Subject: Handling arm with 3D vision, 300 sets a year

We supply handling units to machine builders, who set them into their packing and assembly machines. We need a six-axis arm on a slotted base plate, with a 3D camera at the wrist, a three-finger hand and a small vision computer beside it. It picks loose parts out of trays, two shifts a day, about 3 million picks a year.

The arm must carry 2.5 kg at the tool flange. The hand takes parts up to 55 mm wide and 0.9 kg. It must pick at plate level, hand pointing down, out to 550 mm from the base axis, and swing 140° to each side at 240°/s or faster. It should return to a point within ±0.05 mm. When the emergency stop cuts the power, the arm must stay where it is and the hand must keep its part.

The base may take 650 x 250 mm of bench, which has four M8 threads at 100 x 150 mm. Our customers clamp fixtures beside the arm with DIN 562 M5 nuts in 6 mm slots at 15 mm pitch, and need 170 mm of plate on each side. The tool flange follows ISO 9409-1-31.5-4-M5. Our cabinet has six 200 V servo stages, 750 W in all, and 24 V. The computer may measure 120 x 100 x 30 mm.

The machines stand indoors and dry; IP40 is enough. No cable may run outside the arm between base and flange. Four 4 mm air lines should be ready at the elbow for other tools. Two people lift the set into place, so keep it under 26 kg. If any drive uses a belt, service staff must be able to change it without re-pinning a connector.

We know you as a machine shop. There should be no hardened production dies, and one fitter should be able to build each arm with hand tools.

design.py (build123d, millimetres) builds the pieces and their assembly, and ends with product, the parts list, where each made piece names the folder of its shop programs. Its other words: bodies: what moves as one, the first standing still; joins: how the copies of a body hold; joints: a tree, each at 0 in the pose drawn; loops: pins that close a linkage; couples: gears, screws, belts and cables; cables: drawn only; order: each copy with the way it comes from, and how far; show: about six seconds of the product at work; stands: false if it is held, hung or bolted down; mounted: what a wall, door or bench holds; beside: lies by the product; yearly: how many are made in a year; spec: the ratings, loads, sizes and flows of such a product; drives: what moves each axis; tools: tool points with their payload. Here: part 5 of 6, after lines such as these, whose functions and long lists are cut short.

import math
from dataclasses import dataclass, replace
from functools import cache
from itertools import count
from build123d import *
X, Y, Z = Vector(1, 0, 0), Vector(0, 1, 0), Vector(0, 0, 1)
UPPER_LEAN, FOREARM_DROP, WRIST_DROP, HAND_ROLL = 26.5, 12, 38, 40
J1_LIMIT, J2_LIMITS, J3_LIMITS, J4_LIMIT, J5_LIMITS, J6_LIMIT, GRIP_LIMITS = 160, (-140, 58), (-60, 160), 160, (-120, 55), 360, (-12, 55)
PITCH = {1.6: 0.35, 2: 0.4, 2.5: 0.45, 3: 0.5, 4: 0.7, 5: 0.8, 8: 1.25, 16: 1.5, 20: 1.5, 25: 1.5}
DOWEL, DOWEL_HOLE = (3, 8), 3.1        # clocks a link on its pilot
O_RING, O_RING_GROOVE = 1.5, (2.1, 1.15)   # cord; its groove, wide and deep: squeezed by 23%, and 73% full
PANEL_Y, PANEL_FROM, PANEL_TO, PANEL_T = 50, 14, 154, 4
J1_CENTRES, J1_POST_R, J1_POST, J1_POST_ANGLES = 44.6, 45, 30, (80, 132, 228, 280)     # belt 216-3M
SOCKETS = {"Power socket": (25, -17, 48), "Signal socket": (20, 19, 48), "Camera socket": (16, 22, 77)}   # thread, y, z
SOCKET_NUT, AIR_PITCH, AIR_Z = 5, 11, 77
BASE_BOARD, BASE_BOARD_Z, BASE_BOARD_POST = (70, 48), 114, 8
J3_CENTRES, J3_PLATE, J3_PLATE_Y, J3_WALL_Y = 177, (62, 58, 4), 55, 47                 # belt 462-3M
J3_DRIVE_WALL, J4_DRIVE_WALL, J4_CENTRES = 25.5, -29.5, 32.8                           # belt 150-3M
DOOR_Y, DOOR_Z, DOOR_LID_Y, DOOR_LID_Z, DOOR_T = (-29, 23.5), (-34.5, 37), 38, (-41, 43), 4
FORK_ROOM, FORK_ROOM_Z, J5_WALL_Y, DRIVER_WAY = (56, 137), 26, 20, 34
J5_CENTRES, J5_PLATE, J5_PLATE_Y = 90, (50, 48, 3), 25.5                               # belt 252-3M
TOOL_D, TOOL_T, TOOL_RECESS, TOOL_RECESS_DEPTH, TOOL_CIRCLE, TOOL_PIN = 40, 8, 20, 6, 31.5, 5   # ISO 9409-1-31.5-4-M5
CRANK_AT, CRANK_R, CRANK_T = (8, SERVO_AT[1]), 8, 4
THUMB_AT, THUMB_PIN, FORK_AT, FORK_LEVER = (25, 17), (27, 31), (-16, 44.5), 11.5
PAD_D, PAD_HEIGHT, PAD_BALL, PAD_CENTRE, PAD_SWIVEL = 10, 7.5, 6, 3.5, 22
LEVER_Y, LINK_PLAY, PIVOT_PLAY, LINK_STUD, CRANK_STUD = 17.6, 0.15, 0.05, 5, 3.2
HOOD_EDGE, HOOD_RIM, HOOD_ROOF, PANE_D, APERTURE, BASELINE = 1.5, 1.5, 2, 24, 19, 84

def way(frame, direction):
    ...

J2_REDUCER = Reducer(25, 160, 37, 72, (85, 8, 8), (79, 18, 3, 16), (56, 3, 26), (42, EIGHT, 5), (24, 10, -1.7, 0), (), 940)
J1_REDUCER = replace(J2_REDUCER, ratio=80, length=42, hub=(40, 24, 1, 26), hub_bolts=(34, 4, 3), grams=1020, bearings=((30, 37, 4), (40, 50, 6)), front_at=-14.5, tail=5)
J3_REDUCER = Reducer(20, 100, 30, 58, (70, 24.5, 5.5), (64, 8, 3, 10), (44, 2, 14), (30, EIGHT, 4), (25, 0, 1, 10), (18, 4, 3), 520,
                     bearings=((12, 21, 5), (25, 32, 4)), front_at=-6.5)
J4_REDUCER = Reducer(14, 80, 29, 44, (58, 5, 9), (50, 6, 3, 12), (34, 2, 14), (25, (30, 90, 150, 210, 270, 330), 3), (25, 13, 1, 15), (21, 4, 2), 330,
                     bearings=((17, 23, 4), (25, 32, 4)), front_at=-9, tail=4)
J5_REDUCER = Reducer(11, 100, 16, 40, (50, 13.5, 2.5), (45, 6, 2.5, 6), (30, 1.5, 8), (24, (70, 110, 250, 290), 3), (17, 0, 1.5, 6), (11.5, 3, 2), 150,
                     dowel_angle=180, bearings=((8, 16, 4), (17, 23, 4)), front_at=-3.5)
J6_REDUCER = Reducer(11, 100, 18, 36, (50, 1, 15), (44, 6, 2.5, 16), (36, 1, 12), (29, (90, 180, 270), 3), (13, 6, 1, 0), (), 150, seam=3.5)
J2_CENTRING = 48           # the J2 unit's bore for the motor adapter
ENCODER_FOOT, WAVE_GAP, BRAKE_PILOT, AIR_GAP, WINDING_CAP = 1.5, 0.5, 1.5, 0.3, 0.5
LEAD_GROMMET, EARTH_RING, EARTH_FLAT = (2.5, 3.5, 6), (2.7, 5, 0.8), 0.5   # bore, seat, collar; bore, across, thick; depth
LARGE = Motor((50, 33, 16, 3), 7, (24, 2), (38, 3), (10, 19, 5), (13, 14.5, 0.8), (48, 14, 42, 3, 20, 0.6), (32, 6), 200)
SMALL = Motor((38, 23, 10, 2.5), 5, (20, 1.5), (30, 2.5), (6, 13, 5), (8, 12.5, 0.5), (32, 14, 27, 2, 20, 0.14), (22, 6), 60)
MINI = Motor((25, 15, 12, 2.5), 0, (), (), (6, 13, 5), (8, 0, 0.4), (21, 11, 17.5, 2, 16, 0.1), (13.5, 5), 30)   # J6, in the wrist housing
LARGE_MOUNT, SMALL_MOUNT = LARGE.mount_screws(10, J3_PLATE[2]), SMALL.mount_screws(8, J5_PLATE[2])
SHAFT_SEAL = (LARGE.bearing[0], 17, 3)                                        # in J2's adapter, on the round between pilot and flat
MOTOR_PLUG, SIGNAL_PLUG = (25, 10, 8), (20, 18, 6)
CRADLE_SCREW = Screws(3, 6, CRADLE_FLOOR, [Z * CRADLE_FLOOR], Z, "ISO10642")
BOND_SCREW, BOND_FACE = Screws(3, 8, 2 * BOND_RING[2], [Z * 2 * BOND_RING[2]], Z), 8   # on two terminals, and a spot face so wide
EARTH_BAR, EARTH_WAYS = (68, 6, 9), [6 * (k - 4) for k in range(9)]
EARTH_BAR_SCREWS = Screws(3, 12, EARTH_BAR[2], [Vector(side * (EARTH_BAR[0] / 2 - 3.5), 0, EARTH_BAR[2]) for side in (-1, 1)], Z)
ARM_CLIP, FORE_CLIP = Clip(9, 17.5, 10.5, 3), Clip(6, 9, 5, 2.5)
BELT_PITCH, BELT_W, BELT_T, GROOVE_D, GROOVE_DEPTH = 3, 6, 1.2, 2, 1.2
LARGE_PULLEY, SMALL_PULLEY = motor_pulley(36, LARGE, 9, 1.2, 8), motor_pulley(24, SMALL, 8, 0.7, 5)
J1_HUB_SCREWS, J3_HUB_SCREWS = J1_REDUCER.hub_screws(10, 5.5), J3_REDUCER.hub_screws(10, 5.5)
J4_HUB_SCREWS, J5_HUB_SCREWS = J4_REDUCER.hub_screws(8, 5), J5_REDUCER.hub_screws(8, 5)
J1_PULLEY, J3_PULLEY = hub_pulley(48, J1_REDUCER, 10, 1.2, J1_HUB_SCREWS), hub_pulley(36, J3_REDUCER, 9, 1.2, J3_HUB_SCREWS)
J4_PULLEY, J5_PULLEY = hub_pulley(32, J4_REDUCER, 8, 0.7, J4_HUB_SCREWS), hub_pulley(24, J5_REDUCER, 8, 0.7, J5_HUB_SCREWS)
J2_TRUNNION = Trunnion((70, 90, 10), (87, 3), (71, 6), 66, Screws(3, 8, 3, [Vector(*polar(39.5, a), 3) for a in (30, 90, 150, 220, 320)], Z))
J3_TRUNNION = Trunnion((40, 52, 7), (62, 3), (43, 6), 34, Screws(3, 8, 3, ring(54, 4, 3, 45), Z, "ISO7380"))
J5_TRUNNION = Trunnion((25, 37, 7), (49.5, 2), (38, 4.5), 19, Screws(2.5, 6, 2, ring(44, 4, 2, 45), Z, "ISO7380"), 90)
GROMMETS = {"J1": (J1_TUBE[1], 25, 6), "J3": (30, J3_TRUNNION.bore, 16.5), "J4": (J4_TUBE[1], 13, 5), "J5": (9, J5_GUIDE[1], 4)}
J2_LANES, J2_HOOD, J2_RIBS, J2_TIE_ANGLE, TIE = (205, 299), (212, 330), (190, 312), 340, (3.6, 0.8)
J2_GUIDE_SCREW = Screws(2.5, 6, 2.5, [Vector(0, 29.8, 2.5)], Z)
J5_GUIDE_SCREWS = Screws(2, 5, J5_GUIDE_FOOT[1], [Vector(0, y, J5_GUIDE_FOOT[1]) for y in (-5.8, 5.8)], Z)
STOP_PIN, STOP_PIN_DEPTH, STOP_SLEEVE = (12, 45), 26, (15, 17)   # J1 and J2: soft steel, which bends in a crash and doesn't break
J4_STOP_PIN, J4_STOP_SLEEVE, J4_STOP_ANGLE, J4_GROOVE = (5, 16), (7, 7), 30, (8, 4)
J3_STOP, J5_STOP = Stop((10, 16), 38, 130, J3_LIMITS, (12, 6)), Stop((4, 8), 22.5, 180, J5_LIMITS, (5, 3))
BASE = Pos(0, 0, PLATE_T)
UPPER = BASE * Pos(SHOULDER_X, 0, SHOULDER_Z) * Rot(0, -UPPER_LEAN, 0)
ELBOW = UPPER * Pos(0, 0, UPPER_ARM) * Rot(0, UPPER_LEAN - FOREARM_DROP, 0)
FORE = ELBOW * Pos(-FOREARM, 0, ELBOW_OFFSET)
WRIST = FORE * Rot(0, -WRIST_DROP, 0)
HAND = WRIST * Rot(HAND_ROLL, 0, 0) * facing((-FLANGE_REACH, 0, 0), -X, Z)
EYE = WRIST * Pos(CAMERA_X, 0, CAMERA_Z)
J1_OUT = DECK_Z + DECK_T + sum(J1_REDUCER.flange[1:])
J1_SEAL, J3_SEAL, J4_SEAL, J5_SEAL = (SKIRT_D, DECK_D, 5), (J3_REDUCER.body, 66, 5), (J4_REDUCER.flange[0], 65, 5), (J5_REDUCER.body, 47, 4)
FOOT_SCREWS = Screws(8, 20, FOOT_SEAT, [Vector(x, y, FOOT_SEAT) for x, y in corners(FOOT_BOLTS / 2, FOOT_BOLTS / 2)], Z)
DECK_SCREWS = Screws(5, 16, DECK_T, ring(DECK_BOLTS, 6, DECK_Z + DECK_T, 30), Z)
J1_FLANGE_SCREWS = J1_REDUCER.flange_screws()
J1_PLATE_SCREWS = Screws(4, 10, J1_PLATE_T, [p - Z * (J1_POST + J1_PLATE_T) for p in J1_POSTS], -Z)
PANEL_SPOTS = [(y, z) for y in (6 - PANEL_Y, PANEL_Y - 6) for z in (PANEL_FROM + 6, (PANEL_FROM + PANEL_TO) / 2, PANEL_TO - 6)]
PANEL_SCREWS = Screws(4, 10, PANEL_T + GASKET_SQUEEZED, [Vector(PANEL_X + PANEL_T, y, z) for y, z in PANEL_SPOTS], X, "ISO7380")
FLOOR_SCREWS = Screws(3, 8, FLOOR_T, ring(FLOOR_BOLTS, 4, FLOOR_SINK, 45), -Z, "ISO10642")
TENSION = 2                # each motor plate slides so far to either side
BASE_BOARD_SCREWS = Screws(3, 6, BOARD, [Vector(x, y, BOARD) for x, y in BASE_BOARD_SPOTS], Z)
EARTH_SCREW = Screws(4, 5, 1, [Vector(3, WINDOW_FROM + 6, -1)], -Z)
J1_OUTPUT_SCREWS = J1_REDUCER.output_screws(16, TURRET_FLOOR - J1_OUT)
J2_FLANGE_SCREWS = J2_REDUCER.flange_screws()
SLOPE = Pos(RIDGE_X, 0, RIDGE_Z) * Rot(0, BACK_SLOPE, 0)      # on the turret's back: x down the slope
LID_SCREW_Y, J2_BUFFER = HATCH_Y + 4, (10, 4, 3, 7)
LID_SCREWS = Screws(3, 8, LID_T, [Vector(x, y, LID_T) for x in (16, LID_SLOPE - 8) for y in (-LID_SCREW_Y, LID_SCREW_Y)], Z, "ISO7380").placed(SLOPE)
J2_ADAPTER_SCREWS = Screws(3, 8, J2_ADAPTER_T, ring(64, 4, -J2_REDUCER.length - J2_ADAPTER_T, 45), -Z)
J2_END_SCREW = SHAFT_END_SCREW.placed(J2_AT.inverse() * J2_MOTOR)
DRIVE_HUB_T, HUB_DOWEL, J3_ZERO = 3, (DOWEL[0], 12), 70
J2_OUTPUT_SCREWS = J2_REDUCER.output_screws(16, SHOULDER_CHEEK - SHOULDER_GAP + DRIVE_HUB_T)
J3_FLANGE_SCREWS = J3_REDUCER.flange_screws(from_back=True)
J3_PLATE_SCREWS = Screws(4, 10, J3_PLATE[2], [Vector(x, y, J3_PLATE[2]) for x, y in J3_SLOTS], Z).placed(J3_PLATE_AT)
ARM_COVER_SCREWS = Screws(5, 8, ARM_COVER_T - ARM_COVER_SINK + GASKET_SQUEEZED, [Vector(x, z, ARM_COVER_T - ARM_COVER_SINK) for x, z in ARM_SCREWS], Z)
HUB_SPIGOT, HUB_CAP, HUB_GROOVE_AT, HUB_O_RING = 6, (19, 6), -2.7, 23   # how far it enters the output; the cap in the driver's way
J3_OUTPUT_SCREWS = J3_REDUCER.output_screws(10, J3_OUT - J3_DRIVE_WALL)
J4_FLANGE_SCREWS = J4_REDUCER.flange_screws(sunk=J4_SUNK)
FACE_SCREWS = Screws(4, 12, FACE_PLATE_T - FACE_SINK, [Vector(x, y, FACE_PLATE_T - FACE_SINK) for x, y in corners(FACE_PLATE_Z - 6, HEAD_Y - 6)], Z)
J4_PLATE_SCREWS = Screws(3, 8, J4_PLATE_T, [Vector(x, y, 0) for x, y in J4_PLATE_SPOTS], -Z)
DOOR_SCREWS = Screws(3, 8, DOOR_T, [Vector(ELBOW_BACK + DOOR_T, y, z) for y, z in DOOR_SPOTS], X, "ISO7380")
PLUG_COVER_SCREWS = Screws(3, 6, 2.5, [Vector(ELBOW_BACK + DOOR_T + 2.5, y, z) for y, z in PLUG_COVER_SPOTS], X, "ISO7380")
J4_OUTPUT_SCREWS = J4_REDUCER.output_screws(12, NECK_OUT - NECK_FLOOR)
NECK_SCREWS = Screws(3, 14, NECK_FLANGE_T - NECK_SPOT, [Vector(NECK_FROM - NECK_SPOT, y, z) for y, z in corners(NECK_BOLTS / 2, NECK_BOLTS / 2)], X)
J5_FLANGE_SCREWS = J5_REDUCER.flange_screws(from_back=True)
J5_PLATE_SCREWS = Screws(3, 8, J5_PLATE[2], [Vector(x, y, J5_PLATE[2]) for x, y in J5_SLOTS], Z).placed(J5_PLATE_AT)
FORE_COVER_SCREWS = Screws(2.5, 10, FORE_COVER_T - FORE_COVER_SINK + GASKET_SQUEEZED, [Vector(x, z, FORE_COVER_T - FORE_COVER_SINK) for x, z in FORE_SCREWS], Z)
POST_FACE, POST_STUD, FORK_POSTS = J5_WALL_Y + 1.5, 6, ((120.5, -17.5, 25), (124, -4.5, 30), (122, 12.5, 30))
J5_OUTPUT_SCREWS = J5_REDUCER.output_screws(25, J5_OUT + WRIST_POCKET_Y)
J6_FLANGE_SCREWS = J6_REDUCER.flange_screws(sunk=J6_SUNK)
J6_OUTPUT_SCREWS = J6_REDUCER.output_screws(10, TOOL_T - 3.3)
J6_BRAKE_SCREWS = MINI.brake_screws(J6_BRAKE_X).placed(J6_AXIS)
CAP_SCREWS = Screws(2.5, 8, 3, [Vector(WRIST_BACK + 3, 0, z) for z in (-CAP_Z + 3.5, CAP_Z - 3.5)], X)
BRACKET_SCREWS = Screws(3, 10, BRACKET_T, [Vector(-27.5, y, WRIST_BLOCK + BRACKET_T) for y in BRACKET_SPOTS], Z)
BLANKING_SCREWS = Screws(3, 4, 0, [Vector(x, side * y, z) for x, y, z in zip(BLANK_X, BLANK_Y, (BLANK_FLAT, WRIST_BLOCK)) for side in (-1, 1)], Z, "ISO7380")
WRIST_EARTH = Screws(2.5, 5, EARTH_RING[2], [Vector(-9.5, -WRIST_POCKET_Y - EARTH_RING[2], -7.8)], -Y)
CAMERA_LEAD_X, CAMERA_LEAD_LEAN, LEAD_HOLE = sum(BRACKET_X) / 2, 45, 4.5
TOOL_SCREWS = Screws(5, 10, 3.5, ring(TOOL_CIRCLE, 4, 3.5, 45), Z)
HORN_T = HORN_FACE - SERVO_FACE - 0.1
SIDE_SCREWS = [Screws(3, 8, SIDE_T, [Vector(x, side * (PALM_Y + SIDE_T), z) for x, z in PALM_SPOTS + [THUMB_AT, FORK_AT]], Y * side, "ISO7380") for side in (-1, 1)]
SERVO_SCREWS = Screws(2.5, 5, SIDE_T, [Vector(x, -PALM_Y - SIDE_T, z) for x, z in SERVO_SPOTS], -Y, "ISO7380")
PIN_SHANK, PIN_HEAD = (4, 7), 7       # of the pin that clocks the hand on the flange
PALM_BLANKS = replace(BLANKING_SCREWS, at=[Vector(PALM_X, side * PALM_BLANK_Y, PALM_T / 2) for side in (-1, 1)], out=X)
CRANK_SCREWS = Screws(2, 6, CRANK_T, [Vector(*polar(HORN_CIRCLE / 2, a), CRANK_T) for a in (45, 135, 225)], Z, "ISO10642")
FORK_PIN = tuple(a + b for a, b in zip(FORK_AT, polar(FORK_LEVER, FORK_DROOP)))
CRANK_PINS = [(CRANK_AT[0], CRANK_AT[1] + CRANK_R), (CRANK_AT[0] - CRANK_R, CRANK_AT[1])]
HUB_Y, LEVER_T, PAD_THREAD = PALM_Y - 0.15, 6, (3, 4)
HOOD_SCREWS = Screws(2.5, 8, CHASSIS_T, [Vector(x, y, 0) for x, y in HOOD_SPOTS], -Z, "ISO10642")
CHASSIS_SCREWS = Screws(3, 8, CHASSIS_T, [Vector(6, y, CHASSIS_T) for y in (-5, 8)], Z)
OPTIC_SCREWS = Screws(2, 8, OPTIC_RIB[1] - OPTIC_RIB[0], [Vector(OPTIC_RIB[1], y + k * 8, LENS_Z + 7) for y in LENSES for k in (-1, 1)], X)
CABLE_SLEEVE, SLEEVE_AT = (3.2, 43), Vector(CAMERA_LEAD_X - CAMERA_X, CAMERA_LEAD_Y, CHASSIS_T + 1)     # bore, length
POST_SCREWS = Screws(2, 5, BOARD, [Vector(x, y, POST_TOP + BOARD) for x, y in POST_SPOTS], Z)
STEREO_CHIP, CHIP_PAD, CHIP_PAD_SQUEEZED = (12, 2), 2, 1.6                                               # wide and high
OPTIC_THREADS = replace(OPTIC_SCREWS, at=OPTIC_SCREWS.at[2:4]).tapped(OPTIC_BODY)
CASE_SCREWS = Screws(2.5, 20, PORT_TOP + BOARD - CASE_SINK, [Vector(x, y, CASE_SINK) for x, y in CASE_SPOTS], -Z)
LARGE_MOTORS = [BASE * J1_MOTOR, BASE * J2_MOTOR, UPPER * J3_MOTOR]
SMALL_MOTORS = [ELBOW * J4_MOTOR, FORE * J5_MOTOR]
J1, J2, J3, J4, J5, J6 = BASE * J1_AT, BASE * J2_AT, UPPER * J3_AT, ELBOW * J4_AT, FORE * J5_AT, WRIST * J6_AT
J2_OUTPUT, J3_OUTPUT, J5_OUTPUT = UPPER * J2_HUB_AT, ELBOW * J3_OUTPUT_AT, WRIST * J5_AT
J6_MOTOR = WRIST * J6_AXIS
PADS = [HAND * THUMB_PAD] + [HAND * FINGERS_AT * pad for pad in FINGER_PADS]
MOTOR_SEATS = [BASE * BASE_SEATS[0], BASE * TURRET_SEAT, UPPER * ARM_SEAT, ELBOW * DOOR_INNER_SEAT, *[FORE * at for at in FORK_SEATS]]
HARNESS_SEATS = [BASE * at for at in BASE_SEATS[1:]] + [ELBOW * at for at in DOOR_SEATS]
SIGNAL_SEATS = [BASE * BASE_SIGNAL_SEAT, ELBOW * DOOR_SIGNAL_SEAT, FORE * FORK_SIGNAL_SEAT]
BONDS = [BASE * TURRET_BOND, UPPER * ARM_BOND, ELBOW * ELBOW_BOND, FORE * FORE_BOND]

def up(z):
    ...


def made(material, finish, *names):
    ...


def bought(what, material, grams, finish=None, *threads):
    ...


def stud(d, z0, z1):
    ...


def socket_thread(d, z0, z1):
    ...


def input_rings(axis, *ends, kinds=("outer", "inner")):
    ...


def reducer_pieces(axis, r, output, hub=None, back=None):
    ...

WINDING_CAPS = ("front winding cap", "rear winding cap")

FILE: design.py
def motor_pieces(size, m, volts, grams):
    cap = f"insulating end cap for {m.stator[0]} mm laminations, PBT V0, {WINDING_CAP} wall, 4 kV"
    kit, brake = f"frameless servo motor kit {m.stator[0]} x {m.stator[2]}, {volts} V {m.watts} W", f"power-off holding brake 24 V {m.brake[5]} N m"
    encoder = f"absolute multiturn encoder kit {m.encoder[0]} mm, 17 bit, RS-485, on a metal base, 20 uA on its backup cell"
    return {f"{size} stator": bought(kit, "steel", grams[0], "copper"), f"{size} rotor": bought(kit, "steel", grams[1]),
            **{f"{size} {end}": bought(cap, "PBT", round(0.0004 * m.stator[0] ** 2, 1), "black plastic") for end in WINDING_CAPS},
            f"{size} brake body": bought(brake, "steel", grams[2], "blackened steel"), f"{size} brake disc": bought(brake, "steel", grams[3]),
            f"{size} encoder head": bought(encoder, "aluminium", grams[4], "black anodised aluminium"), f"{size} encoder ring": bought(encoder, "steel", grams[5])}


def bearing_pieces(name, number, size, grams=0):
    if not grams:
        return {f"{name} {ring} ring": {"bought": f"BEARING {number}"} for ring in ("outer", "inner")}
    what = f"ball bearing {number}-2RS {size[0]} x {size[1]} x {size[2]}"
    return {f"{name} outer ring": bought(what, "steel", round(0.65 * grams, 1)), f"{name} inner ring": bought(what, "steel", round(0.35 * grams, 1))}


def belt_piece(wheel, driver, centres):
    length = BELT_PITCH * round((2 * centres + (wheel.teeth + driver.teeth) * BELT_PITCH / 2) / BELT_PITCH)
    return bought(f"toothed belt HTD {length}-3M, {BELT_PITCH} mm pitch, {BELT_W} wide", "rubber", round(0.016 * length, 1), "black rubber")


def seal_piece(size, grams, supply=""):
    return bought(f"rotary lip seal NBR {size[0]} x {size[1]} x {size[2]}{supply}", "rubber NBR", grams, "black rubber")


def buffer_piece(shape, d, bore, length, hardness="90 Shore A"):
    return bought(f"polyurethane {shape}, {hardness}", "rubber", round(0.00094 * (d ** 2 - bore ** 2) * length, 1), "#d8d8d8 rubber")


def sleeve_piece(pin, d, length):
    return buffer_piece(f"sleeve {pin[0]} x {d} x {length}", d, pin[0], length)


# Every screw goes in with medium thread lock, which also seals the through holes; the earth and bond screws go in dry on toothed washers and bare metal, the optics' dry in their modules.
SCREWS = {"Foot bolt": FOOT_SCREWS, "Deck screw": DECK_SCREWS, "Panel screw": PANEL_SCREWS, "Earth screw": EARTH_SCREW, "Backup board screw": BASE_BOARD_SCREWS,
          "Large brake screw": LARGE.brake_screws(), "Large motor screw": LARGE_MOUNT, "Small brake screw": SMALL.brake_screws(), "Small motor screw": SMALL_MOUNT,
          "Large pulley set screw": LARGE_PULLEY.screws, "Small pulley set screw": SMALL_PULLEY.screws,
          "J1 flange screw": J1_FLANGE_SCREWS, "J1 output screw": J1_OUTPUT_SCREWS, "J1 pulley screw": J1_HUB_SCREWS, "J1 plate screw": J1_PLATE_SCREWS, "Turret lid screw": LID_SCREWS,
          "J2 flange screw": J2_FLANGE_SCREWS, "J2 output screw": J2_OUTPUT_SCREWS, "J2 adapter screw": J2_ADAPTER_SCREWS, "J2 trunnion screw": J2_TRUNNION.screws,
          "Upper cover screw": ARM_COVER_SCREWS, "J3 flange screw": J3_FLANGE_SCREWS, "J3 output screw": J3_OUTPUT_SCREWS, "J3 pulley screw": J3_HUB_SCREWS,
          "J3 plate screw": J3_PLATE_SCREWS, "J3 trunnion screw": J3_TRUNNION.screws, "Door screw": DOOR_SCREWS, "Face plate screw": FACE_SCREWS,
          "J4 flange screw": J4_FLANGE_SCREWS, "J4 output screw": J4_OUTPUT_SCREWS, "J4 pulley screw": J4_HUB_SCREWS, "J4 plate screw": J4_PLATE_SCREWS,
          "Neck screw": NECK_SCREWS, "Forearm cover screw": FORE_COVER_SCREWS, "J5 flange screw": J5_FLANGE_SCREWS, "J5 output screw": J5_OUTPUT_SCREWS,
          "J5 pulley screw": J5_HUB_SCREWS, "J5 plate screw": J5_PLATE_SCREWS, "J5 trunnion screw": J5_TRUNNION.screws, "Wrist cap screw": CAP_SCREWS, "Wrist earth screw": WRIST_EARTH,
          "J6 brake screw": J6_BRAKE_SCREWS, "J6 flange screw": J6_FLANGE_SCREWS, "J6 output screw": J6_OUTPUT_SCREWS, "Palm screw": TOOL_SCREWS,
          "Hand side screw": SIDE_SCREWS[0], "Servo screw": SERVO_SCREWS, "Crank screw": CRANK_SCREWS, "Bracket screw": BRACKET_SCREWS, "Chassis screw": CHASSIS_SCREWS,
          "Optic screw": OPTIC_SCREWS, "Camera board screw": POST_SCREWS, "Hood screw": HOOD_SCREWS, "Computer screw": CASE_SCREWS,
          "Floor screw": FLOOR_SCREWS, "Motor earth screw": LARGE.earth_screw(), "J2 shaft end screw": J2_END_SCREW, "J2 guide screw": J2_GUIDE_SCREW,
          "J5 guide screw": J5_GUIDE_SCREWS, "Accessory screw": BLANKING_SCREWS, "Palm accessory screw": PALM_BLANKS,
          "Cradle screw": CRADLE_SCREW, "Earth bar screw": EARTH_BAR_SCREWS, "Bond screw": BOND_SCREW,
          "Upper arm clip screw": ARM_CLIP.screws, "Forearm clip screw": FORE_CLIP.screws, "Elbow cover screw": PLUG_COVER_SCREWS}
PINS = {"Foot dowel": (4, 12), "Hub dowel": HUB_DOWEL, **dict.fromkeys(("Output dowel", "Neck dowel", "Bracket dowel", "Camera dowel"), DOWEL),
        "J1 stop pin": STOP_PIN, "J2 stop pin": STOP_PIN, "J3 stop pin": J3_STOP.pin, "J4 stop pin": J4_STOP_PIN, "J5 stop pin": J5_STOP.pin}
GRIP_SERVO = "servo actuator 24 V with self-locking worm gearbox and absolute encoder, 4.8 N m stall, 12 rpm, RS-485"
SWIVEL_PAD = f"swivel pad {PAD_D} mm with nitrile face and friction ring, on an M3 ball stud"
TOOL_CONNECTOR = "keyed push-pull connector, 4 poles 30 V 2 A"
VISION_COMPUTER = "single-board computer 12 V 6 W with USB, HDMI and Ethernet ports"

PIECES = {
    **made("aluminium A356", "white paint", "Pedestal", "Turret", "Upper arm", "Elbow housing", "Forearm neck", "Forearm fork"),
    **made("aluminium 6061-T6", "white paint", "Upper arm cover", "Forearm cover", "J4 face plate", "Wrist housing"),
    **made("aluminium 5052-H32", "white paint", "Turret lid", "Elbow door", "Connector panel"),
    **made("aluminium 6063-T6", "#e4e6e8 anodised aluminium", "Slotted plate"),
    **made("aluminium 6061-T6", "aluminium", "J1 deck", "Large motor housing", "Small motor housing", "Large end shield", "Small end shield", "Large motor pulley",
           "Small motor pulley", "J1 pulley", "J3 pulley", "J4 pulley", "J5 pulley", "J2 motor adapter", "J1 cable tube", "J4 cable tube", "Palm", "Camera bracket", "Camera chassis"),
    **made("aluminium 7075-T6", "aluminium", "J2 trunnion", "J3 trunnion", "J5 trunnion", "Crank"),
    **made("aluminium 5052-H32", "aluminium", "J1 motor plate", "J3 motor plate", "J4 motor plate", "J5 motor plate", "Pedestal floor"),
    **made("aluminium 6061-T6", "#2e2f31 paint", "Camera hood", "Computer case", "Computer lid"),
    **made("aluminium A356", "aluminium", "Thumb finger", "Forked finger"),
    **made("steel C45", "steel", "Large motor shaft", "Small motor shaft", "J6 motor shaft", "J2 drive hub"),
    **made("brass C360", "brass", "J6 tube bush"),
    **made("stainless steel 303", "stainless steel", "Tool flange", "Finger axle"),
    **made("stainless steel 304", "stainless steel", "Hand side", "Thumb link", "Finger link"),
    **made("rubber EPDM", "#d8d8d8 rubber", "Panel gasket", "Upper arm gasket", "Forearm gasket"),
    **made("PA12", "white plastic", "Wrist cap", "Elbow cover", "J2 harness guide", "J5 harness guide"),
    **made("FR4", "green plastic", "Encoder backup board", "Camera supply board"),
    **{name: {"bought": screws.bought} for name, screws in SCREWS.items()},
    **{name: {"bought": f"ISO2338 {d}x{length}"} for name, (d, length) in PINS.items()}, "Panel spacer": {"bought": "ISO7089 M4"},
    **reducer_pieces("J1", J1_REDUCER, J1_OUTPUT_SCREWS, J1_HUB_SCREWS), **reducer_pieces("J2", J2_REDUCER, J2_OUTPUT_SCREWS, back=J2_ADAPTER_SCREWS),
    **reducer_pieces("J3", J3_REDUCER, J3_OUTPUT_SCREWS, J3_HUB_SCREWS), **reducer_pieces("J4", J4_REDUCER, J4_OUTPUT_SCREWS, J4_HUB_SCREWS),
    **reducer_pieces("J5", J5_REDUCER, J5_OUTPUT_SCREWS, J5_HUB_SCREWS), **reducer_pieces("J6", J6_REDUCER, J6_OUTPUT_SCREWS),
    "J6 circular spline": bought(J6_REDUCER.bought, "steel", round(0.54 * J6_REDUCER.grams), "#e4e6e8 paint"),
    **motor_pieces("Large", LARGE, 200, (150, 80, 130, 14, 14, 2)), **motor_pieces("Small", SMALL, 200, (62, 24, 55, 6, 8, 1.5)),
    **motor_pieces("J6", MINI, 200, (30, 10, 20, 3, 3, 1)),
    **bearing_pieces("Large motor bearing", 6800, LARGE.bearing), **bearing_pieces("Small motor bearing", 686, SMALL.bearing),
    **bearing_pieces("J2 bearing", 6814, J2_TRUNNION.bearing, 135), **bearing_pieces("J3 bearing", 6808, J3_TRUNNION.bearing, 33),
    **bearing_pieces("J5 bearing", 6805, J5_TRUNNION.bearing),
    "Large wave washer": bought("bearing preload wave washer 19 mm, 1.2 free height", "spring steel", 0.3, "steel"),
    "Small wave washer": bought("bearing preload wave washer 13 mm, 1.0 free height", "spring steel", 0.1, "steel"),
    **dict.fromkeys(("Motor plug", "Harness power plug"), bought("keyed in-line plug and socket with strain reliefs, 3 mm pitch, 6 poles 250 V 5 A", "PA66", 3, "black plastic")),
    **dict.fromkeys(("Wrist signal plug", "Harness signal plug"), bought("keyed in-line plug and socket with strain reliefs, 1.25 mm pitch, 24 poles 50 V 1 A", "PA66", 3, "black plastic")),
    **{name: bought(f"screw-down snap cradle for a housing {wide} x {high}", "PA66", grams, "black plastic")
       for name, (_, wide, high), grams in (("Narrow cradle", MOTOR_PLUG, 0.6), ("Wide cradle", SIGNAL_PLUG, 0.8))},
    **{name: bought(f"hexagon spacer M3 x {long}, male-female", "steel", round(0.2 * long), "zinc steel", stud(3, 0, -POST_STUD), socket_thread(3, long, long - POST_STUD))
       for name, (*_, long) in zip(("Short cradle post", "Long cradle post"), FORK_POSTS)},
    "Earth bar": bought(f"earth terminal bar {EARTH_BAR[1]} x {EARTH_BAR[2]}, {len(EARTH_WAYS)} ways with clamping screws", "brass", 29, "nickel"),
    "Bond terminal": bought("ring terminal M3 for 1 mm2, with toothed washer", "copper", 0.2, "tin"),
    "Door grommet": bought(f"rubber edge grommet for {DOOR_T} mm plate", "rubber", 1, "black rubber"),
    "Motor lead grommet": bought(f"silicone grommet {LEAD_GROMMET[0]} x {LEAD_GROMMET[1]}", "silicone rubber", 0.1, "black rubber"),
    "Tool socket": bought(f"socket of a {TOOL_CONNECTOR}", "PBT", 0.7, "black plastic"), "Hand plug": bought(f"plug of a {TOOL_CONNECTOR}", "PBT", 0.8, "black plastic"),
    "Tool dowel": bought(f"diamond locating pin {TOOL_PIN} mm, hardened, with a {PIN_SHANK[0]} mm press-fit shank", "steel", 1.5),
    "Harness tie": bought(f"cable tie {TIE[0]} wide", "PA66", 0.3, "black plastic"),
    **{f"{link} harness clip": bought(f"screw-down saddle clamp {c.wide} x {c.high} with rubber liner", "PA66", grams, "black plastic")
       for link, c, grams in (("Upper arm", ARM_CLIP, 1.2), ("Forearm", FORE_CLIP, 0.5))},
    "Blanking plug": bought(f"blanking plug for a {DRIVER_WAY} mm hole", "rubber TPE", 3, "#d8d8d8 rubber"),
    "J1 belt": belt_piece(J1_PULLEY, LARGE_PULLEY, J1_CENTRES), "J3 belt": belt_piece(J3_PULLEY, LARGE_PULLEY, J3_CENTRES),
    "J4 belt": belt_piece(J4_PULLEY, SMALL_PULLEY, J4_CENTRES), "J5 belt": belt_piece(J5_PULLEY, SMALL_PULLEY, J5_CENTRES),
    "J1 lip seal": seal_piece(J1_SEAL, 14, ", made to size"), "J3 lip seal": seal_piece(J3_SEAL, 5, ", made to size"), "J4 lip seal": seal_piece(J4_SEAL, 4, ", made to size"), "J5 lip seal": seal_piece(J5_SEAL, 2),
    "J2 shaft seal": seal_piece(SHAFT_SEAL, 1), "J2 adapter O-ring": {"bought": f"ORING {J2_CENTRING}x{O_RING}"}, "J2 hub O-ring": {"bought": f"ORING {HUB_O_RING}x{O_RING}"},
    "J2 hub cap": bought(f"sealing end cap NBR {HUB_CAP[0]} x {HUB_CAP[1]}", "rubber NBR", 2, "black rubber"),
    **dict.fromkeys(("J1 stop buffer", "J2 stop sleeve"), sleeve_piece(STOP_PIN, *STOP_SLEEVE)), "J4 stop sleeve": sleeve_piece(J4_STOP_PIN, *J4_STOP_SLEEVE),
    **{f"{axis} stop buffer": buffer_piece(f"disc {d} x {t}", d, 0, t, "70 Shore D") for axis, (d, t) in (("J3", J3_STOP.buffer), ("J5", J5_STOP.buffer))},
    "J2 stop buffer": bought("rubber buffer 10 x 4 with M3 stud", "rubber", 1, "#d8d8d8 rubber", stud(J2_BUFFER[2], 0, -J2_BUFFER[3])),
    "Motor post": bought(f"hexagon spacer M4 x {J1_POST}, male-female", "steel", 8, "zinc steel", stud(4, 0, 7), socket_thread(4, -J1_POST, 9 - J1_POST)),
    "Board post": bought(f"hexagon spacer M3 x {BASE_BOARD_POST}, male-female", "brass", 1.5, None, stud(3, 0, PANEL_T), socket_thread(3, -BASE_BOARD_POST, -2)),
    **{name: bought(f"keyed panel socket M{SOCKETS[name][0]}, {poles}", "brass", grams, "nickel", stud(SOCKETS[name][0], 0, -10)) for name, poles, grams in
       (("Power socket", "32 poles 250 V 8 A", 60), ("Signal socket", "26 poles 60 V 2 A", 40), ("Camera socket", "8 poles, Ethernet and 24 V", 22))},
    **{f"{name} nut": bought(f"lock nut M{d} x {PITCH[d]}", "brass", round(0.32 * d), "nickel", socket_thread(d, 0, -SOCKET_NUT)) for name, (d, *_) in SOCKETS.items()},
    "Air fitting": bought("push-in bulkhead fitting M5 for 4 mm tube", "brass", 4, "nickel", stud(5, 0, -4)),
    "Earth ring terminal": bought("ring terminal M4 with toothed washer", "copper", 0.3, "tin"),
    **dict.fromkeys(("Motor earth terminal", "Wrist earth terminal"), bought("ring terminal M2.5 with toothed washer", "copper", 0.1, "tin")),
    "J6 cable tube": bought("precision stainless tube 3.4 x 0.3, ends rounded", "stainless steel", 2),
    "Grip servo case": bought(GRIP_SERVO, "aluminium", 76, "#55575a paint", SERVO_SCREWS.tapped().threads()),
    "Grip servo horn": bought(GRIP_SERVO, "aluminium", 6, None, CRANK_SCREWS.tapped(HORN_T).threads()),
    **{name: bought(f"shoulder screw 4 x 2.3, M3 x {long}, hardened, thread lock", "steel", 1, None, stud(3, 0, -long)) for name, long in (("Link pin", LINK_STUD), ("Crank pin", CRANK_STUD))},
    **{f"{axis} cable grommet": bought(f"split strain-relief grommet {seat_d} x {length}", "rubber", round(0.001 * (seat_d ** 2 - bore ** 2) * length, 1), "black rubber") if axis == "J5" else
       bought(f"slit cable bush {bore} x {seat_d} x {length}, smooth bore", "PTFE", round(0.0017 * (seat_d ** 2 - bore ** 2) * length, 1), "white plastic")
       for axis, (bore, seat_d, length) in GROMMETS.items()},
    "Camera cable grommet": bought(f"slit rubber sleeve grommet {CABLE_SLEEVE[0]} x {LEAD_HOLE} x {CABLE_SLEEVE[1]}", "rubber", 0.5, "black rubber"),
    "Pad stud": bought(SWIVEL_PAD, "stainless steel", 1.2, None, stud(PAD_THREAD[0], 0, -PAD_THREAD[1])), "Finger pad": bought(SWIVEL_PAD, "rubber", 0.8, "grey rubber"),
    "Camera module": bought("global-shutter camera module with M12 lens, 3.3 V 0.5 W", "PC", 12, "black plastic", OPTIC_THREADS.threads()),
    "Pattern projector": bought("infrared pattern projector module 5 V 1.5 W", "aluminium", 14, "aluminium", OPTIC_THREADS.threads()),
    "Stereo processor board": bought("stereo depth processor board 5 V 2.5 W with Ethernet", "FR4", 9, "green plastic"),
    "Lens window": bought(f"infrared-pass filter glass {PANE_D} x 1", "glass", 1.1, "#303134 plastic"),
    "Projector window": bought(f"coated glass window {PANE_D} x 1", "glass", 1.1, "clear"),
    "Computer board": bought(VISION_COMPUTER, "FR4", 55, "green plastic"), "Computer ports": bought(VISION_COMPUTER, "steel", 30, "#77797c paint"),
    "Thermal pad": bought("self-adhesive silicone gap pad 20 x 20 x 1, 3 W/mK", "silicone rubber", 1, "grey rubber"),
    "Camera gap pad": bought(f"self-adhesive silicone gap pad {STEREO_CHIP[0]} x {STEREO_CHIP[0]} x {CHIP_PAD}, 3 W/mK", "silicone rubber", 0.7, "grey rubber"),
    "Computer window": bought("smoked acrylic pane 86 x 17 x 1", "acrylic", 1.7, "black plastic")}


# ---------------------------------------------------------------- what moves as one
def one(*names):
    return [f"{name}-1" for name in names]


def some(name, *numbers):
    return [f"{name}-{n}" for n in numbers]


def screws(*names, lot=0):
    """The copies of each pattern; lot counts the pieces that share it."""
    return [f"{name}-{lot * len(SCREWS[name].at) + k + 1}" for name in names for k in range(len(SCREWS[name].at))]


MOTORS = {"J1": ("Large", 1, LARGE_MOTORS[0]), "J2": ("Large", 2, LARGE_MOTORS[1]), "J3": ("Large", 3, LARGE_MOTORS[2]),
          "J4": ("Small", 1, SMALL_MOTORS[0]), "J5": ("Small", 2, SMALL_MOTORS[1])}


def of(axis, *parts):
    size, n, _ = MOTORS[axis]
    return [f"{size} {part}-{n}" for part in parts]


def rings(axis, end):
    """Outer and inner ring of a motor's front (0) or rear (1) bearing."""
    size, n, _ = MOTORS.get(axis, ("Small", 3, None))
    return [f"{size} motor bearing {ring} ring-{2 * n - 1 + end}" for ring in ("outer", "inner")]


def fittings(axis):
    """A motor's lead grommet, earth terminal and earth screw."""
    return [f"Motor {part}-{axis[1]}" for part in ("lead grommet", "earth terminal", "earth screw")]


def plug_of(axis):
    return f"Motor plug-{axis[1]}"


NARROW_PLUGS = some("Motor plug", 1, 2, 3, 4, 5, 6) + some("Harness power plug", 1, 2, 3, 4, 5, 6, 7)
WIDE_PLUGS = some("Harness signal plug", 1, 2) + one("Wrist signal plug")
SEATS = dict(zip(NARROW_PLUGS + WIDE_PLUGS, MOTOR_SEATS + HARNESS_SEATS + SIGNAL_SEATS))
CRADLES = dict(zip(SEATS, [f"{kind} cradle-{k + 1}" for kind, plugs in (("Narrow", NARROW_PLUGS), ("Wide", WIDE_PLUGS)) for k in range(len(plugs))]))
BASE_PLUGS = [plug_of("J1"), *some("Harness power plug", 1, 2, 3, 4, 5), WIDE_PLUGS[0]]
DOOR_PLUGS, FORK_PLUGS = [*some("Harness power plug", 6, 7), WIDE_PLUGS[1]], [plug_of("J5"), plug_of("J6"), WIDE_PLUGS[2]]
CRADLE_POSTS, BONDED = one("Short cradle post") + some("Long cradle post", 1, 2), ["turret", "upper arm", "elbow", "forearm"]


def cradle_screws(plugs):
    return [f"Cradle screw-{list(SEATS).index(plug) + 1}" for plug in plugs]


def cradled(*plugs):
    """With their cradles and screws."""
    return [*plugs, *map(CRADLES.get, plugs), *cradle_screws(plugs)]


def bond_of(link):
    """The terminals of the lead that comes and of the one that goes on, and their screw."""
    n = BONDED.index(link) + 1
    return [*some("Bond terminal", 2 * n - 1, 2 * n), f"Bond screw-{n}"]


def motor_screws(axis, kind):
    return screws(f"{MOTORS[axis][0]} {kind} screw", lot=MOTORS[axis][1] - 1)


def motor_fixed(axis):
    return [*of(axis, "motor housing", "end shield", "stator", *WINDING_CAPS, "wave washer", "brake body", "encoder head"), rings(axis, 0)[0], rings(axis, 1)[0], *fittings(axis),
            *cradled(plug_of(axis)), *motor_screws(axis, "brake"), *motor_screws(axis, "motor")]


def motor_turning(axis):
    return [*of(axis, "motor shaft", "rotor", "brake disc", "encoder ring"), rings(axis, 0)[1], rings(axis, 1)[1]]


def reducer_input(axis):
    return one(f"{axis} wave generator", f"{axis} pulley", *input_rings(axis, kinds=["inner"])) + screws(f"{axis} pulley screw")


def reducer_case(axis):
    return one(f"{axis} circular spline", *input_rings(axis, "rear", kinds=["outer"]))


def output_dowel(axis):
    return f"Output dowel-{list(BELTED).index(axis) + 1}"


def reducer_output(axis):
    return [*one(f"{axis} flexspline", *input_rings(axis, "front", kinds=["outer"])), output_dowel(axis)]


BELTED = {"J1": ("Large", 1), "J3": ("Large", 2), "J4": ("Small", 1), "J5": ("Small", 2)}


def motor_pulley_of(axis):
    """The pulley and its set screw."""
    size, n = BELTED[axis]
    return [f"{size} motor pulley-{n}", f"{size} pulley set screw-{n}"]


CAMERA_COPIES = [*one("Camera bracket", "Camera chassis", "Camera cable grommet", "Pattern projector", "Camera supply board", "Stereo processor board", "Camera hood", "Projector window"),
                 "Camera gap pad-1", *some("Camera module", 1, 2), *some("Lens window", 1, 2), *some("Bracket dowel", 1, 2), *some("Camera dowel", 1, 2),
                 *screws("Bracket screw", "Chassis screw", "Optic screw", "Camera board screw", "Hood screw")]
J6_CAPS = [f"J6 {end}" for end in WINDING_CAPS]
PAD_BODIES = {"thumb pad": "thumb", "near finger pad": "fingers", "far finger pad": "fingers"}
BODIES = {
    "base": one("Slotted plate", "Pedestal"),
    **{f"{axis} rotor": motor_turning(axis) + motor_pulley_of(axis) for axis in BELTED},
    **{f"{axis} input": reducer_input(axis) for axis in BELTED},
    "turret": [*one("Turret", "Turret lid", "J1 cable tube", "J1 cable grommet", "J2 circular spline", "J2 motor adapter", "J2 bearing outer ring", "J2 stop pin", "J2 stop sleeve",
                    "J2 harness guide", "Harness tie", "J2 adapter O-ring", "J2 shaft seal"), *some("J2 stop buffer", 1, 2), *reducer_output("J1"), *motor_fixed("J2"),
               *screws("J1 output screw", "Turret lid screw", "J2 flange screw", "J2 adapter screw", "J2 guide screw"), *bond_of("turret")],
    "J2 rotor": motor_turning("J2") + one("J2 wave generator", "J2 shaft end screw"),
    "upper arm": [*one("Upper arm", "J2 flexspline", "J2 drive hub", "Hub dowel", "J2 trunnion", "J2 bearing inner ring", "Upper arm harness clip", "J3 belt", "J3 motor plate", "J3 trunnion",
                       "J3 bearing inner ring", "J3 cable grommet", "J3 stop pin", "J2 hub O-ring", "J2 hub cap"), *some("Upper arm gasket", 1, 2), *some("Upper arm cover", 1, 2), *reducer_case("J3"), *motor_fixed("J3"),
                  *screws("J2 output screw", "J2 trunnion screw", "Upper cover screw", "J3 flange screw", "J3 plate screw", "J3 trunnion screw", "Upper arm clip screw"),
                  *screws("Upper cover screw", lot=1), *bond_of("upper arm")],
    "elbow": [*one("Elbow housing", "Elbow door", "J3 bearing outer ring", "J3 lip seal", "J4 face plate", "J4 motor plate", "J4 belt", "J4 stop pin", "J4 stop sleeve"),
              *some("Air fitting", 5, 6, 7, 8), *some("J3 stop buffer", 1, 2), *reducer_output("J3"), *reducer_case("J4"), *motor_fixed("J4"),
              *screws("J3 output screw", "Door screw", "Face plate screw", "J4 flange screw", "J4 plate screw", "Elbow cover screw"),
              *one("Door grommet", "Elbow cover"), *cradled(*DOOR_PLUGS), *bond_of("elbow")],
    "forearm": [*one("Forearm neck", "Forearm fork", "Neck dowel", "Blanking plug", "J4 cable tube", "J4 lip seal", "J5 belt", "J5 motor plate", "J5 trunnion", "J5 stop pin",
                     "J5 bearing inner ring", "J4 cable grommet", "Forearm harness clip"), *some("Forearm gasket", 1, 2), *some("Forearm cover", 1, 2),
                *cradled(*FORK_PLUGS[1:]), *CRADLE_POSTS, *bond_of("forearm"), *screws("Forearm clip screw"), *reducer_output("J4"), *reducer_case("J5"), *motor_fixed("J5"),
                *screws("J4 output screw", "Neck screw", "Forearm cover screw", "J5 flange screw", "J5 plate screw", "J5 trunnion screw"), *screws("Forearm cover screw", lot=1)],
    "wrist": [*one("Wrist housing", "Wrist cap", "Wrist earth terminal", "Wrist earth screw", "J5 bearing outer ring", "J5 lip seal", "J5 harness guide", "J5 cable grommet",
                   "J6 stator", *J6_CAPS, "J6 brake body", "J6 encoder head", "J6 tube bush", "J6 circular spline"), *some("J5 stop buffer", 1, 2), *reducer_output("J5"),
              "Small wave washer-3", rings("J6", 0)[0], rings("J6", 1)[0], *CAMERA_COPIES,
              *screws("J5 output screw", "J5 guide screw", "Wrist cap screw", "Accessory screw", "J6 brake screw", "J6 flange screw")],
    "J6 rotor": [*one("J6 motor shaft", "J6 rotor", "J6 brake disc", "J6 encoder ring", "J6 wave generator"), rings("J6", 0)[1], rings("J6", 1)[1]],
    "hand": [*one("Tool flange", "J6 flexspline", "J6 cable tube", "Tool socket", "Hand plug", "Tool dowel", "Palm", "Grip servo case"), *some("Hand side", 1, 2), *some("Finger axle", 1, 2),
             *screws("J6 output screw", "Palm screw", "Palm accessory screw", "Hand side screw", "Servo screw"), *screws("Hand side screw", lot=1)],
    "crank": one("Crank", "Grip servo horn") + some("Crank pin", 1, 2) + screws("Crank screw"),
    "thumb link": one("Thumb link"),
    "finger link": one("Finger link"),
    "thumb": one("Thumb finger", "Pad stud") + ["Link pin-1"],
    "fingers": one("Forked finger") + some("Pad stud", 2, 3) + ["Link pin-2"],
    **{name: some("Finger pad", k + 1) for k, name in enumerate(PAD_BODIES)}}


def motor_joins(axis):
    housing, shield, stator, shaft, rotor, encoder = of(axis, "motor housing", "end shield", "stator", "motor shaft", "rotor", "encoder ring")
    return [[stator, housing, "glue"], *[[cap, stator, "glue"] for cap in of(axis, *WINDING_CAPS)], [shield, housing, "press"], [fittings(axis)[0], housing, "press"], [rings(axis, 0)[0], housing, "glue"],
            [rings(axis, 1)[0], shield, "glue"], [rotor, shaft, "glue"], [encoder, shaft, "glue"], [rings(axis, 0)[1], shaft, "press"], [rings(axis, 1)[1], shaft, "press"]]


def joined(how, *pairs):
    return [[name if name[-1].isdigit() else f"{name}-1" for name in pair] + [how] for pair in pairs]


# Motor journals, the dowels in the foot, and the lip seals are drawn at their nominal size, without the grip of their fit
# Glue on a round seat is retaining compound.
JOINS = [*[join for axis in MOTORS for join in motor_joins(axis)],
         *joined("press", ("Foot dowel-1", "Slotted plate"), ("Foot dowel-2", "Slotted plate"), ("Tool dowel", "Palm"), ("J1 lip seal", "Pedestal"),
                 *zip(map(output_dowel, BELTED), ("Turret", "Elbow housing", "Forearm neck", "Wrist housing")), ("Hub dowel", "J2 drive hub"), ("Neck dowel", "Forearm fork"),
                 *[(copy, "Wrist housing") for copy in some("Bracket dowel", 1, 2)], *[(copy, "Camera bracket") for copy in some("Camera dowel", 1, 2)],
                 ("J1 stop pin", "Pedestal"), ("J2 stop pin", "Turret"), ("J3 stop pin", "Upper arm"), ("J4 stop pin", "J4 circular spline"), ("J5 stop pin", "Forearm fork"),
                 ("J1 stop buffer", "J1 stop pin"), ("J2 stop sleeve", "J2 stop pin"), ("J4 stop sleeve", "J4 stop pin"),
                 *[(f"Panel spacer-{k + 1}", "Panel gasket") for k in range(len(PANEL_SPOTS))], ("Blanking plug", "Forearm fork"), ("Hand plug", "Tool socket"),
                 ("J1 cable grommet", "J1 cable tube"), ("J3 cable grommet", "J3 trunnion"), ("J4 cable grommet", "J4 cable tube"), ("J5 cable grommet", "J5 harness guide"),
                 ("J3 lip seal", "Elbow housing"), ("J4 lip seal", "Forearm neck"), ("J5 lip seal", "Wrist housing"), ("J2 bearing outer ring", "Turret"),
                 ("Door grommet", "Elbow door"), ("J2 shaft seal", "J2 motor adapter"), ("J2 hub cap", "J2 drive hub"),
                 ("J3 bearing outer ring", "Elbow housing"), ("J5 bearing outer ring", "Wrist housing"), ("Camera cable grommet", "Camera bracket"),
                 (rings("J6", 0)[1], "J6 motor shaft"), (rings("J6", 1)[1], "J6 motor shaft")),
         *joined("glue", ("J1 cable tube", "Turret"), ("J4 cable tube", "Forearm neck"), ("J6 cable tube", "Tool flange"), ("J6 tube bush", "J6 encoder head"), ("Tool socket", "Tool flange"),
                 *[(motor_pulley_of(axis)[0], *of(axis, "motor shaft")) for axis in BELTED], ("J6 wave generator", "J6 motor shaft"),
                 *[(copy, "Elbow housing") for copy in some("J3 stop buffer", 1, 2)], *[(copy, "Wrist housing") for copy in some("J5 stop buffer", 1, 2)],
                 (rings("J6", 0)[0], "Wrist housing"), (rings("J6", 1)[0], "Wrist housing"), ("J6 stator", "Wrist housing"), *[(cap, "J6 stator") for cap in J6_CAPS],
                 ("J6 rotor", "J6 motor shaft"), ("J6 encoder ring", "J6 motor shaft"),
                 ("Lens window-1", "Camera hood"), ("Lens window-2", "Camera hood"), ("Projector window", "Camera hood"), ("Computer window", "Computer case"), ("Thermal pad", "Computer board"),
                 ("Camera gap pad", "Stereo processor board")),
         *joined("snap", *CRADLES.items()),
         *joined("tie", ("Harness tie", "J2 harness guide")),
         *joined("solder", ("Computer ports", "Computer board"))]


# ---------------------------------------------------------------- axes
def hinge(name, on, moves, frame, axis=Z, limits=None):
    return {"name": name, "type": "hinge", "on": on, "moves": moves, "at": list(frame.position), "axis": list(way(frame, axis)), **({"range": list(limits)} if limits else {})}


def in_hand(spot):
    return HAND * Pos(spot[0], LEVER_Y, spot[1])

JOINTS = [hinge("J1", "base", "turret", BASE * up(J1_OUT), Z, (-J1_LIMIT, J1_LIMIT)),
          hinge("J2", "turret", "upper arm", UPPER, Y, [a + UPPER_LEAN for a in J2_LIMITS]),
          hinge("J3", "upper arm", "elbow", ELBOW, Y, [a + FOREARM_DROP - UPPER_LEAN for a in J3_LIMITS]),
          hinge("J4", "elbow", "forearm", J4, Z, (-J4_LIMIT, J4_LIMIT)),
          hinge("J5", "forearm", "wrist", FORE, Y, [a + WRIST_DROP for a in J5_LIMITS]),
          hinge("J6", "wrist", "hand", J6, Z, (HAND_ROLL - J6_LIMIT, HAND_ROLL + J6_LIMIT)),
          *[hinge(f"{axis} rotor", on, f"{axis} rotor", MOTORS[axis][2]) for axis, on in zip(MOTORS, ("base", "turret", "upper arm", "elbow", "forearm"))],
          hinge("J6 rotor", "wrist", "J6 rotor", J6),
          hinge("J1 input", "base", "J1 input", J1), hinge("J3 input", "upper arm", "J3 input", J3, -Z),
          hinge("J4 input", "elbow", "J4 input", J4), hinge("J5 input", "forearm", "J5 input", J5, -Z),
          hinge("grip", "hand", "crank", in_hand(CRANK_AT), Y, GRIP_LIMITS),
          hinge("thumb link", "crank", "thumb link", in_hand(CRANK_PINS[0]), Y), hinge("finger link", "crank", "finger link", in_hand(CRANK_PINS[1]), Y),
          hinge("thumb", "hand", "thumb", in_hand(THUMB_AT), Y), hinge("fingers", "hand", "fingers", in_hand(FORK_AT), Y),
          *[{**hinge(name, on, name, PADS[k] * up(PAD_CENTRE), Z, (-PAD_SWIVEL, PAD_SWIVEL)), "type": "ball", "holds_by": [f"Finger pad-{k + 1}", f"Pad stud-{k + 1}"]}
            for k, (name, on) in enumerate(PAD_BODIES.items())]]
LOOPS = [{"between": pair, "at": list(in_hand(pin).position), "axis": list(way(HAND, Y))} for pair, pin in ((["thumb link", "thumb"], THUMB_PIN), (["finger link", "fingers"], FORK_PIN))]


def reduced(follows, axis, ratio):
    return {"follows": follows, "drive": axis, "ratio": ratio, "between": one(f"{axis} wave generator", f"{axis} flexspline"), "unit": True}


def belted(axis):
    return {"follows": f"{axis} rotor", "drive": f"{axis} input", "between": [motor_pulley_of(axis)[0], f"{axis} pulley-1"], "belt": f"{axis} belt-1"}


COUPLES = [reduced("J1 input", "J1", -J1_REDUCER.ratio), belted("J1"), reduced("J2 rotor", "J2", J2_REDUCER.ratio), reduced("J3 input", "J3", -J3_REDUCER.ratio), belted("J3"),
           reduced("J4 input", "J4", -J4_REDUCER.ratio), belted("J4"), reduced("J5 input", "J5", -J5_REDUCER.ratio), belted("J5"), reduced("J6 rotor", "J6", -J6_REDUCER.ratio)]

# Rated and peak N m at the joint, degrees a second. Motors give 0.55, 0.17 and 0.08 N m, three times that at peak; the gearing passes 75%, up to the reducer's own rating.
RATINGS = {"J1": (41, 80, 270), "J2": (49, 110, 200), "J3": (34, 55, 270), "J4": (7.8, 15, 324), "J5": (5, 11, 324), "J6": (5, 8, 324)}
DRIVES = [{"joint": axis, "by": of(axis, "stator", "rotor") if axis in MOTORS else one("J6 stator", "J6 rotor"), "rated": rated, "peak": peak, "speed": speed, "brake": True}
          for axis, (rated, peak, speed) in RATINGS.items()]
DRIVES.append({"joint": "grip", "by": one("Grip servo case", "Grip servo horn"), "rated": 1.6, "peak": 4.8, "speed": 70, "brake": True})
PAYLOAD, HAND_PAYLOAD = 2.5, 0.9


# ---------------------------------------------------------------- order of assembly
def put(copies, frame=Location(), direction=Z, travel=60):
    """Brings the copies in from the given side of the frame."""
    return {"put": one(copies) if isinstance(copies, str) and copies[0] != "@" else [copies] if isinstance(copies, str) else copies,
            "from": list(way(frame, direction)), "travel": travel}


def first(copy):
    return {"put": [copy if copy[-2] == "-" else f"{copy}-1"]}


def group(name, *steps):
    return {"group": name, "steps": list(steps)}


def belt_on(axis):
    return {"put": one(f"{axis} belt"), "in_place": "threaded"}


def by_way(copy, frame, *moves):
    """Its way from its place out through the nearest opening."""
    return {"put": [copy], "path": [list(way(frame, move)) for move in moves]}


def cradles_on(plugs, travel=20):
    return [put(list(map(CRADLES.get, plugs)), SEATS[plugs[0]], Z, travel), put(cradle_screws(plugs), SEATS[plugs[0]], Z, travel)]


def plugs_in(plugs, travel=20):
    return put(plugs, SEATS[plugs[0]], Z, travel)


def bond_on(link, travel):
    return [put([copy], BONDS[BONDED.index(link)], Z, travel) for copy in bond_of(link)]


def unit(axis):
    return one(f"{axis} circular spline", f"{axis} flexspline", f"{axis} wave generator", *(input_rings(axis) if axis in BELTED else []))


def bearing(axis):
    return one(f"{axis} bearing outer ring", f"{axis} bearing inner ring")


def capped(axis, stator, front, rear, frame):
    return group(f"{axis} stator", first(stator), put([front], frame, -Z, 10), put([rear], frame, Z, 10))


def motor_group(axis, plate, *last):
    at, (grommet, terminal, earth_screw) = MOTORS[axis][2], fittings(axis)
    steps = [first(*of(axis, "motor housing")), capped(axis, *of(axis, "stator", *WINDING_CAPS), at), put(f"@{axis} stator", at),
             put([grommet, terminal], at, X, 10), put([earth_screw], at, X, 10), put(rings(axis, 0), at),
             group(f"{axis} armature", first(*of(axis, "motor shaft")), put(of(axis, "rotor"), at), put(rings(axis, 1), at)), put(f"@{axis} armature", at, Z, 80),
             put(of(axis, "wave washer"), at), put(of(axis, "end shield"), at), put(of(axis, "brake body", "brake disc"), at),
             put(of(axis, "encoder head", "encoder ring"), at), put(motor_screws(axis, "brake"), at), put(plate, at, -Z), put(motor_screws(axis, "motor"), at, -Z)]
    if axis in BELTED:
        wheel, set_screw = motor_pulley_of(axis)
        steps += [put([wheel], at, -Z), put([set_screw], at, X, 20)]
    return group(f"{axis} motor", *steps, *last)


def dowel_in(axis, output):
    return put([output_dowel(axis)], output, -Z, 30)


def with_pulley(axis, frame):
    return group(f"{axis} reducer", {"put": unit(axis)}, put(f"{axis} pulley", frame, -Z), put(screws(f"{axis} pulley screw"), frame, -Z))


ORDER = [
    first("Slotted plate"), put(some("Foot dowel", 1, 2)),
    group("pedestal", first("Pedestal"), put("J1 stop pin"), put("J1 stop buffer"), put("J1 deck"), put(screws("Deck screw")), with_pulley("J1", J1), put("@J1 reducer", travel=90),
          put(screws("J1 flange screw")), put(some("Motor post", 1, 2, 3, 4), BASE, -Z, 190), motor_group("J1", "J1 motor plate"),
          put("@J1 motor", BASE, -Z, 190), belt_on("J1"), put(screws("J1 plate screw"), BASE, -Z, 190), put("J1 lip seal"),
          put(["Earth ring terminal-2"], BASE, -Z, 190), put(screws("Earth screw", lot=1), BASE, -Z, 190),
          group("floor", first("Pedestal floor"), *cradles_on(BASE_PLUGS), put("Earth bar"), put(screws("Earth bar screw")), plugs_in(BASE_PLUGS)),
          put("@floor", BASE, -Z), put(screws("Floor screw"), BASE, -Z)),
    put("@pedestal"), put(screws("Foot bolt")),
    group("turret", first("Turret"), dowel_in("J1", J1), put("J2 stop pin", BASE, Y), put("J2 stop sleeve", BASE, Y),
          put(bearing("J2"), BASE, -Y), put(unit("J2"), BASE, Y), put(screws("J2 flange screw"), BASE, Y)),
    put("@turret"), put(screws("J1 output screw"), travel=110), put("J1 cable tube", travel=170), put("J1 cable grommet", travel=110),
    *cradles_on([plug_of("J2")], 110), plugs_in([plug_of("J2")], 110), *bond_on("turret", 110),
    put("Upper arm", UPPER, Z, 120), group("hub", first("J2 drive hub"), put("Hub dowel", UPPER, Y), put("J2 hub O-ring", UPPER, -Y, 10)),
    put("@hub", UPPER, Y), put(screws("J2 output screw"), UPPER, Y),
    motor_group("J2", "J2 motor adapter", put(one("J2 shaft seal", "J2 adapter O-ring"), BASE, Y, 20)), put("@J2 motor", BASE, -Y, 100),
    put(screws("J2 adapter screw"), BASE, -Y, 100), put("J2 shaft end screw", BASE, Y), put("J2 hub cap", BASE, Y),
    put("J2 harness guide", BASE, -Y, 90), put("J2 guide screw", BASE, -Y, 90), put("J2 trunnion", UPPER, -Y), put(screws("J2 trunnion screw"), UPPER, -Y),
    group("elbow", first("Elbow housing"), dowel_in("J3", J3_OUTPUT), put(bearing("J3"), ELBOW, -Y), put("J3 lip seal", ELBOW, Y), put(some("J3 stop buffer", 1, 2), ELBOW, -Y)), put("@elbow", UPPER, Z, 130),
    with_pulley("J3", J3), put("@J3 reducer", UPPER, Y), put(screws("J3 flange screw"), UPPER, Y), put(screws("J3 output screw"), UPPER, -Y, 110),
    put("J3 trunnion", UPPER, -Y), put(screws("J3 trunnion screw"), UPPER, -Y), put("J3 stop pin", UPPER, -Y),
    motor_group("J3", "J3 motor plate"), put("@J3 motor", UPPER, Y, 90), belt_on("J3"), put(screws("J3 plate screw"), UPPER, Y),
    put("J3 cable grommet", UPPER, -Y), *cradles_on([plug_of("J3")]), plugs_in([plug_of("J3")]), *bond_on("upper arm", 20),
    group("J4 drive", first("J4 face plate"), with_pulley("J4", J4), put("@J4 reducer", ELBOW, -X), put(screws("J4 flange screw"), ELBOW, -X), put("J4 stop pin", ELBOW, -X), put("J4 stop sleeve", ELBOW, -X)),
    put("@J4 drive", ELBOW, -X), put(screws("Face plate screw"), ELBOW, -X),
    # The J4 belt goes onto the motor's pulley on the bench. The motor comes in at the slack end of its slots, and the belt's free loop is led over the other pulley, in sight above the plate.
    motor_group("J4", "J4 motor plate", belt_on("J4")), by_way("@J4 motor", ELBOW, Z * TENSION, X * 100), put(screws("J4 plate screw"), ELBOW, X, 100), *bond_on("elbow", 80),
    group("forearm", first("Forearm fork"), put("Neck dowel", FORE, X),
          group("neck", first("Forearm neck"), dowel_in("J4", J4), put("J4 lip seal", FORE, X), put("J4 cable tube", FORE, -X, 120), put("J4 cable grommet", FORE, -X, 80)),
          put("@neck", FORE, X), put(screws("Neck screw"), FORE, X, 100)),
    put("@forearm", FORE, -X, 70), put(screws("J4 output screw"), FORE, -X, 260), put("Blanking plug", FORE, -X, 100),
    group("wrist", first("Wrist housing"), dowel_in("J5", J5_OUTPUT), put(some("Bracket dowel", 1, 2), WRIST), put(rings("J6", 0), WRIST, -X),
          capped("J6", *one("J6 stator", *J6_CAPS), J6_MOTOR), put("@J6 stator", WRIST, -X),
          group("J6 armature", first("J6 motor shaft"), put("J6 rotor", WRIST, X, 80)), put("@J6 armature", WRIST, -X, 100), put(["Small wave washer-3"], WRIST, X), put(rings("J6", 1), WRIST, X),
          put(one("J6 brake body", "J6 brake disc"), WRIST, X), put(one("J6 encoder head", "J6 encoder ring"), WRIST, X), put(screws("J6 brake screw"), WRIST, X), put("J6 tube bush", WRIST, X),
          put(unit("J6"), WRIST, -X), put(screws("J6 flange screw"), WRIST, -X), put("Tool flange", WRIST, -X), put(screws("J6 output screw"), WRIST, -X),
          put("J6 cable tube", WRIST, -X, 110), put("Tool socket", WRIST, -X), put("Wrist cap", WRIST, X), put(screws("Wrist cap screw"), WRIST, X), put("J5 lip seal", WRIST, Y),
          put("Wrist earth terminal", WRIST, -Y), put("Wrist earth screw", WRIST, -Y), put(some("J5 stop buffer", 1, 2), WRIST, -Y), put(screws("Accessory screw"), WRIST)),
    put("@wrist", FORE, -X, 100), with_pulley("J5", J5), put("@J5 reducer", FORE, Y), put(screws("J5 flange screw"), FORE, Y), put(screws("J5 output screw"), FORE, -Y),
    put("J5 harness guide", FORE, -Y), put(screws("J5 guide screw"), FORE, -Y), put("J5 stop pin", FORE, -Y),
    put(bearing("J5"), FORE, -Y), put("J5 trunnion", FORE, -Y), put(screws("J5 trunnion screw"), FORE, -Y),
    motor_group("J5", "J5 motor plate"), put("@J5 motor", FORE, Y, 80), belt_on("J5"), put(screws("J5 plate screw"), FORE, Y),
    put(CRADLE_POSTS, FORE, -Y, 70), *cradles_on(FORK_PLUGS, 40), plugs_in(FORK_PLUGS, 40), *bond_on("forearm", 20),

    group("palm", first("Palm"), put("Tool dowel", HAND, -Z, 20), put(screws("Palm accessory screw"), HAND, X, 20)), put("@palm", HAND), put(screws("Palm screw"), HAND), put("Hand plug", HAND),
    group("gripper", first("Hand side"), put(one("Grip servo case", "Grip servo horn"), HAND, Y), put(screws("Servo screw"), HAND, -Y), put("Crank", HAND, Y),
          put(screws("Crank screw"), HAND, Y), put(some("Finger axle", 1, 2), HAND, Y), put(some("Hand side screw", 3, 4), HAND, -Y),
          put(one("Thumb finger", "Forked finger"), HAND, Y), put(one("Thumb link", "Finger link"), HAND, Y), put(some("Crank pin", 1, 2) + some("Link pin", 1, 2), HAND, Y),
          put(["Hand side-2"], HAND, Y), put(some("Hand side screw", 7, 8), HAND, Y),
          *[put([f"Pad stud-{k + 1}", f"Finger pad-{k + 1}"], pad, Z, 6) for k, pad in enumerate(PADS)]),
    put("@gripper", HAND), put(some("Hand side screw", 1, 2), HAND, -Y), put(some("Hand side screw", 5, 6), HAND, Y),

    group("bracket", first("Camera bracket"), put(some("Camera dowel", 1, 2), EYE)), put("@bracket", WRIST), put(screws("Bracket screw"), WRIST), put("Camera cable grommet", EYE, Z, 80),
    group("camera", first("Camera chassis"), put(some("Camera module", 1, 2) + one("Pattern projector"), EYE, -X), put(screws("Optic screw"), EYE, X),
          put(one("Camera supply board", "Stereo processor board"), EYE), put(screws("Camera board screw"), EYE), put("Camera gap pad", EYE)),
    put("@camera", EYE), put(screws("Chassis screw"), EYE),
    group("hood", first("Camera hood"), put(some("Lens window", 1, 2) + one("Projector window"), EYE, -X)), put("@hood", EYE), put(screws("Hood screw"), EYE, -Z, 20),

    # The harness has been laid in joint by joint; now it is gripped and plugged, and the covers close it in.
    {"put": one("Harness tie"), "in_place": "tied"}, put("Upper arm harness clip", UPPER, -Y), put(screws("Upper arm clip screw"), UPPER, -Y),
    put("Forearm harness clip", FORE, -Y), put(screws("Forearm clip screw"), FORE, -Y), put("J5 cable grommet", FORE, -Y),
    *[step for k, side in enumerate((-Y, Y)) for link, frame, cover in (("Upper arm", UPPER, "Upper"), ("Forearm", FORE, "Forearm")) for step in
      (put([f"{link} gasket-{k + 1}"], frame, side), put([f"{link} cover-{k + 1}"], frame, side), put(screws(f"{cover} cover screw", lot=k), frame, side))],
    group("door", first("Elbow door"), put(some("Air fitting", 5, 6, 7, 8), ELBOW, X), put("Door grommet", ELBOW, X, 20), *cradles_on(DOOR_PLUGS), *cradles_on([plug_of("J4")]), plugs_in([plug_of("J4")])),
    put("@door", ELBOW, X), put(screws("Door screw"), ELBOW, X), plugs_in(DOOR_PLUGS), put("Elbow cover", ELBOW, X), put(screws("Elbow cover screw"), ELBOW, X),
    put("Turret lid"), put(screws("Turret lid screw"), SLOPE), put(some("J2 stop buffer", 1, 2)),
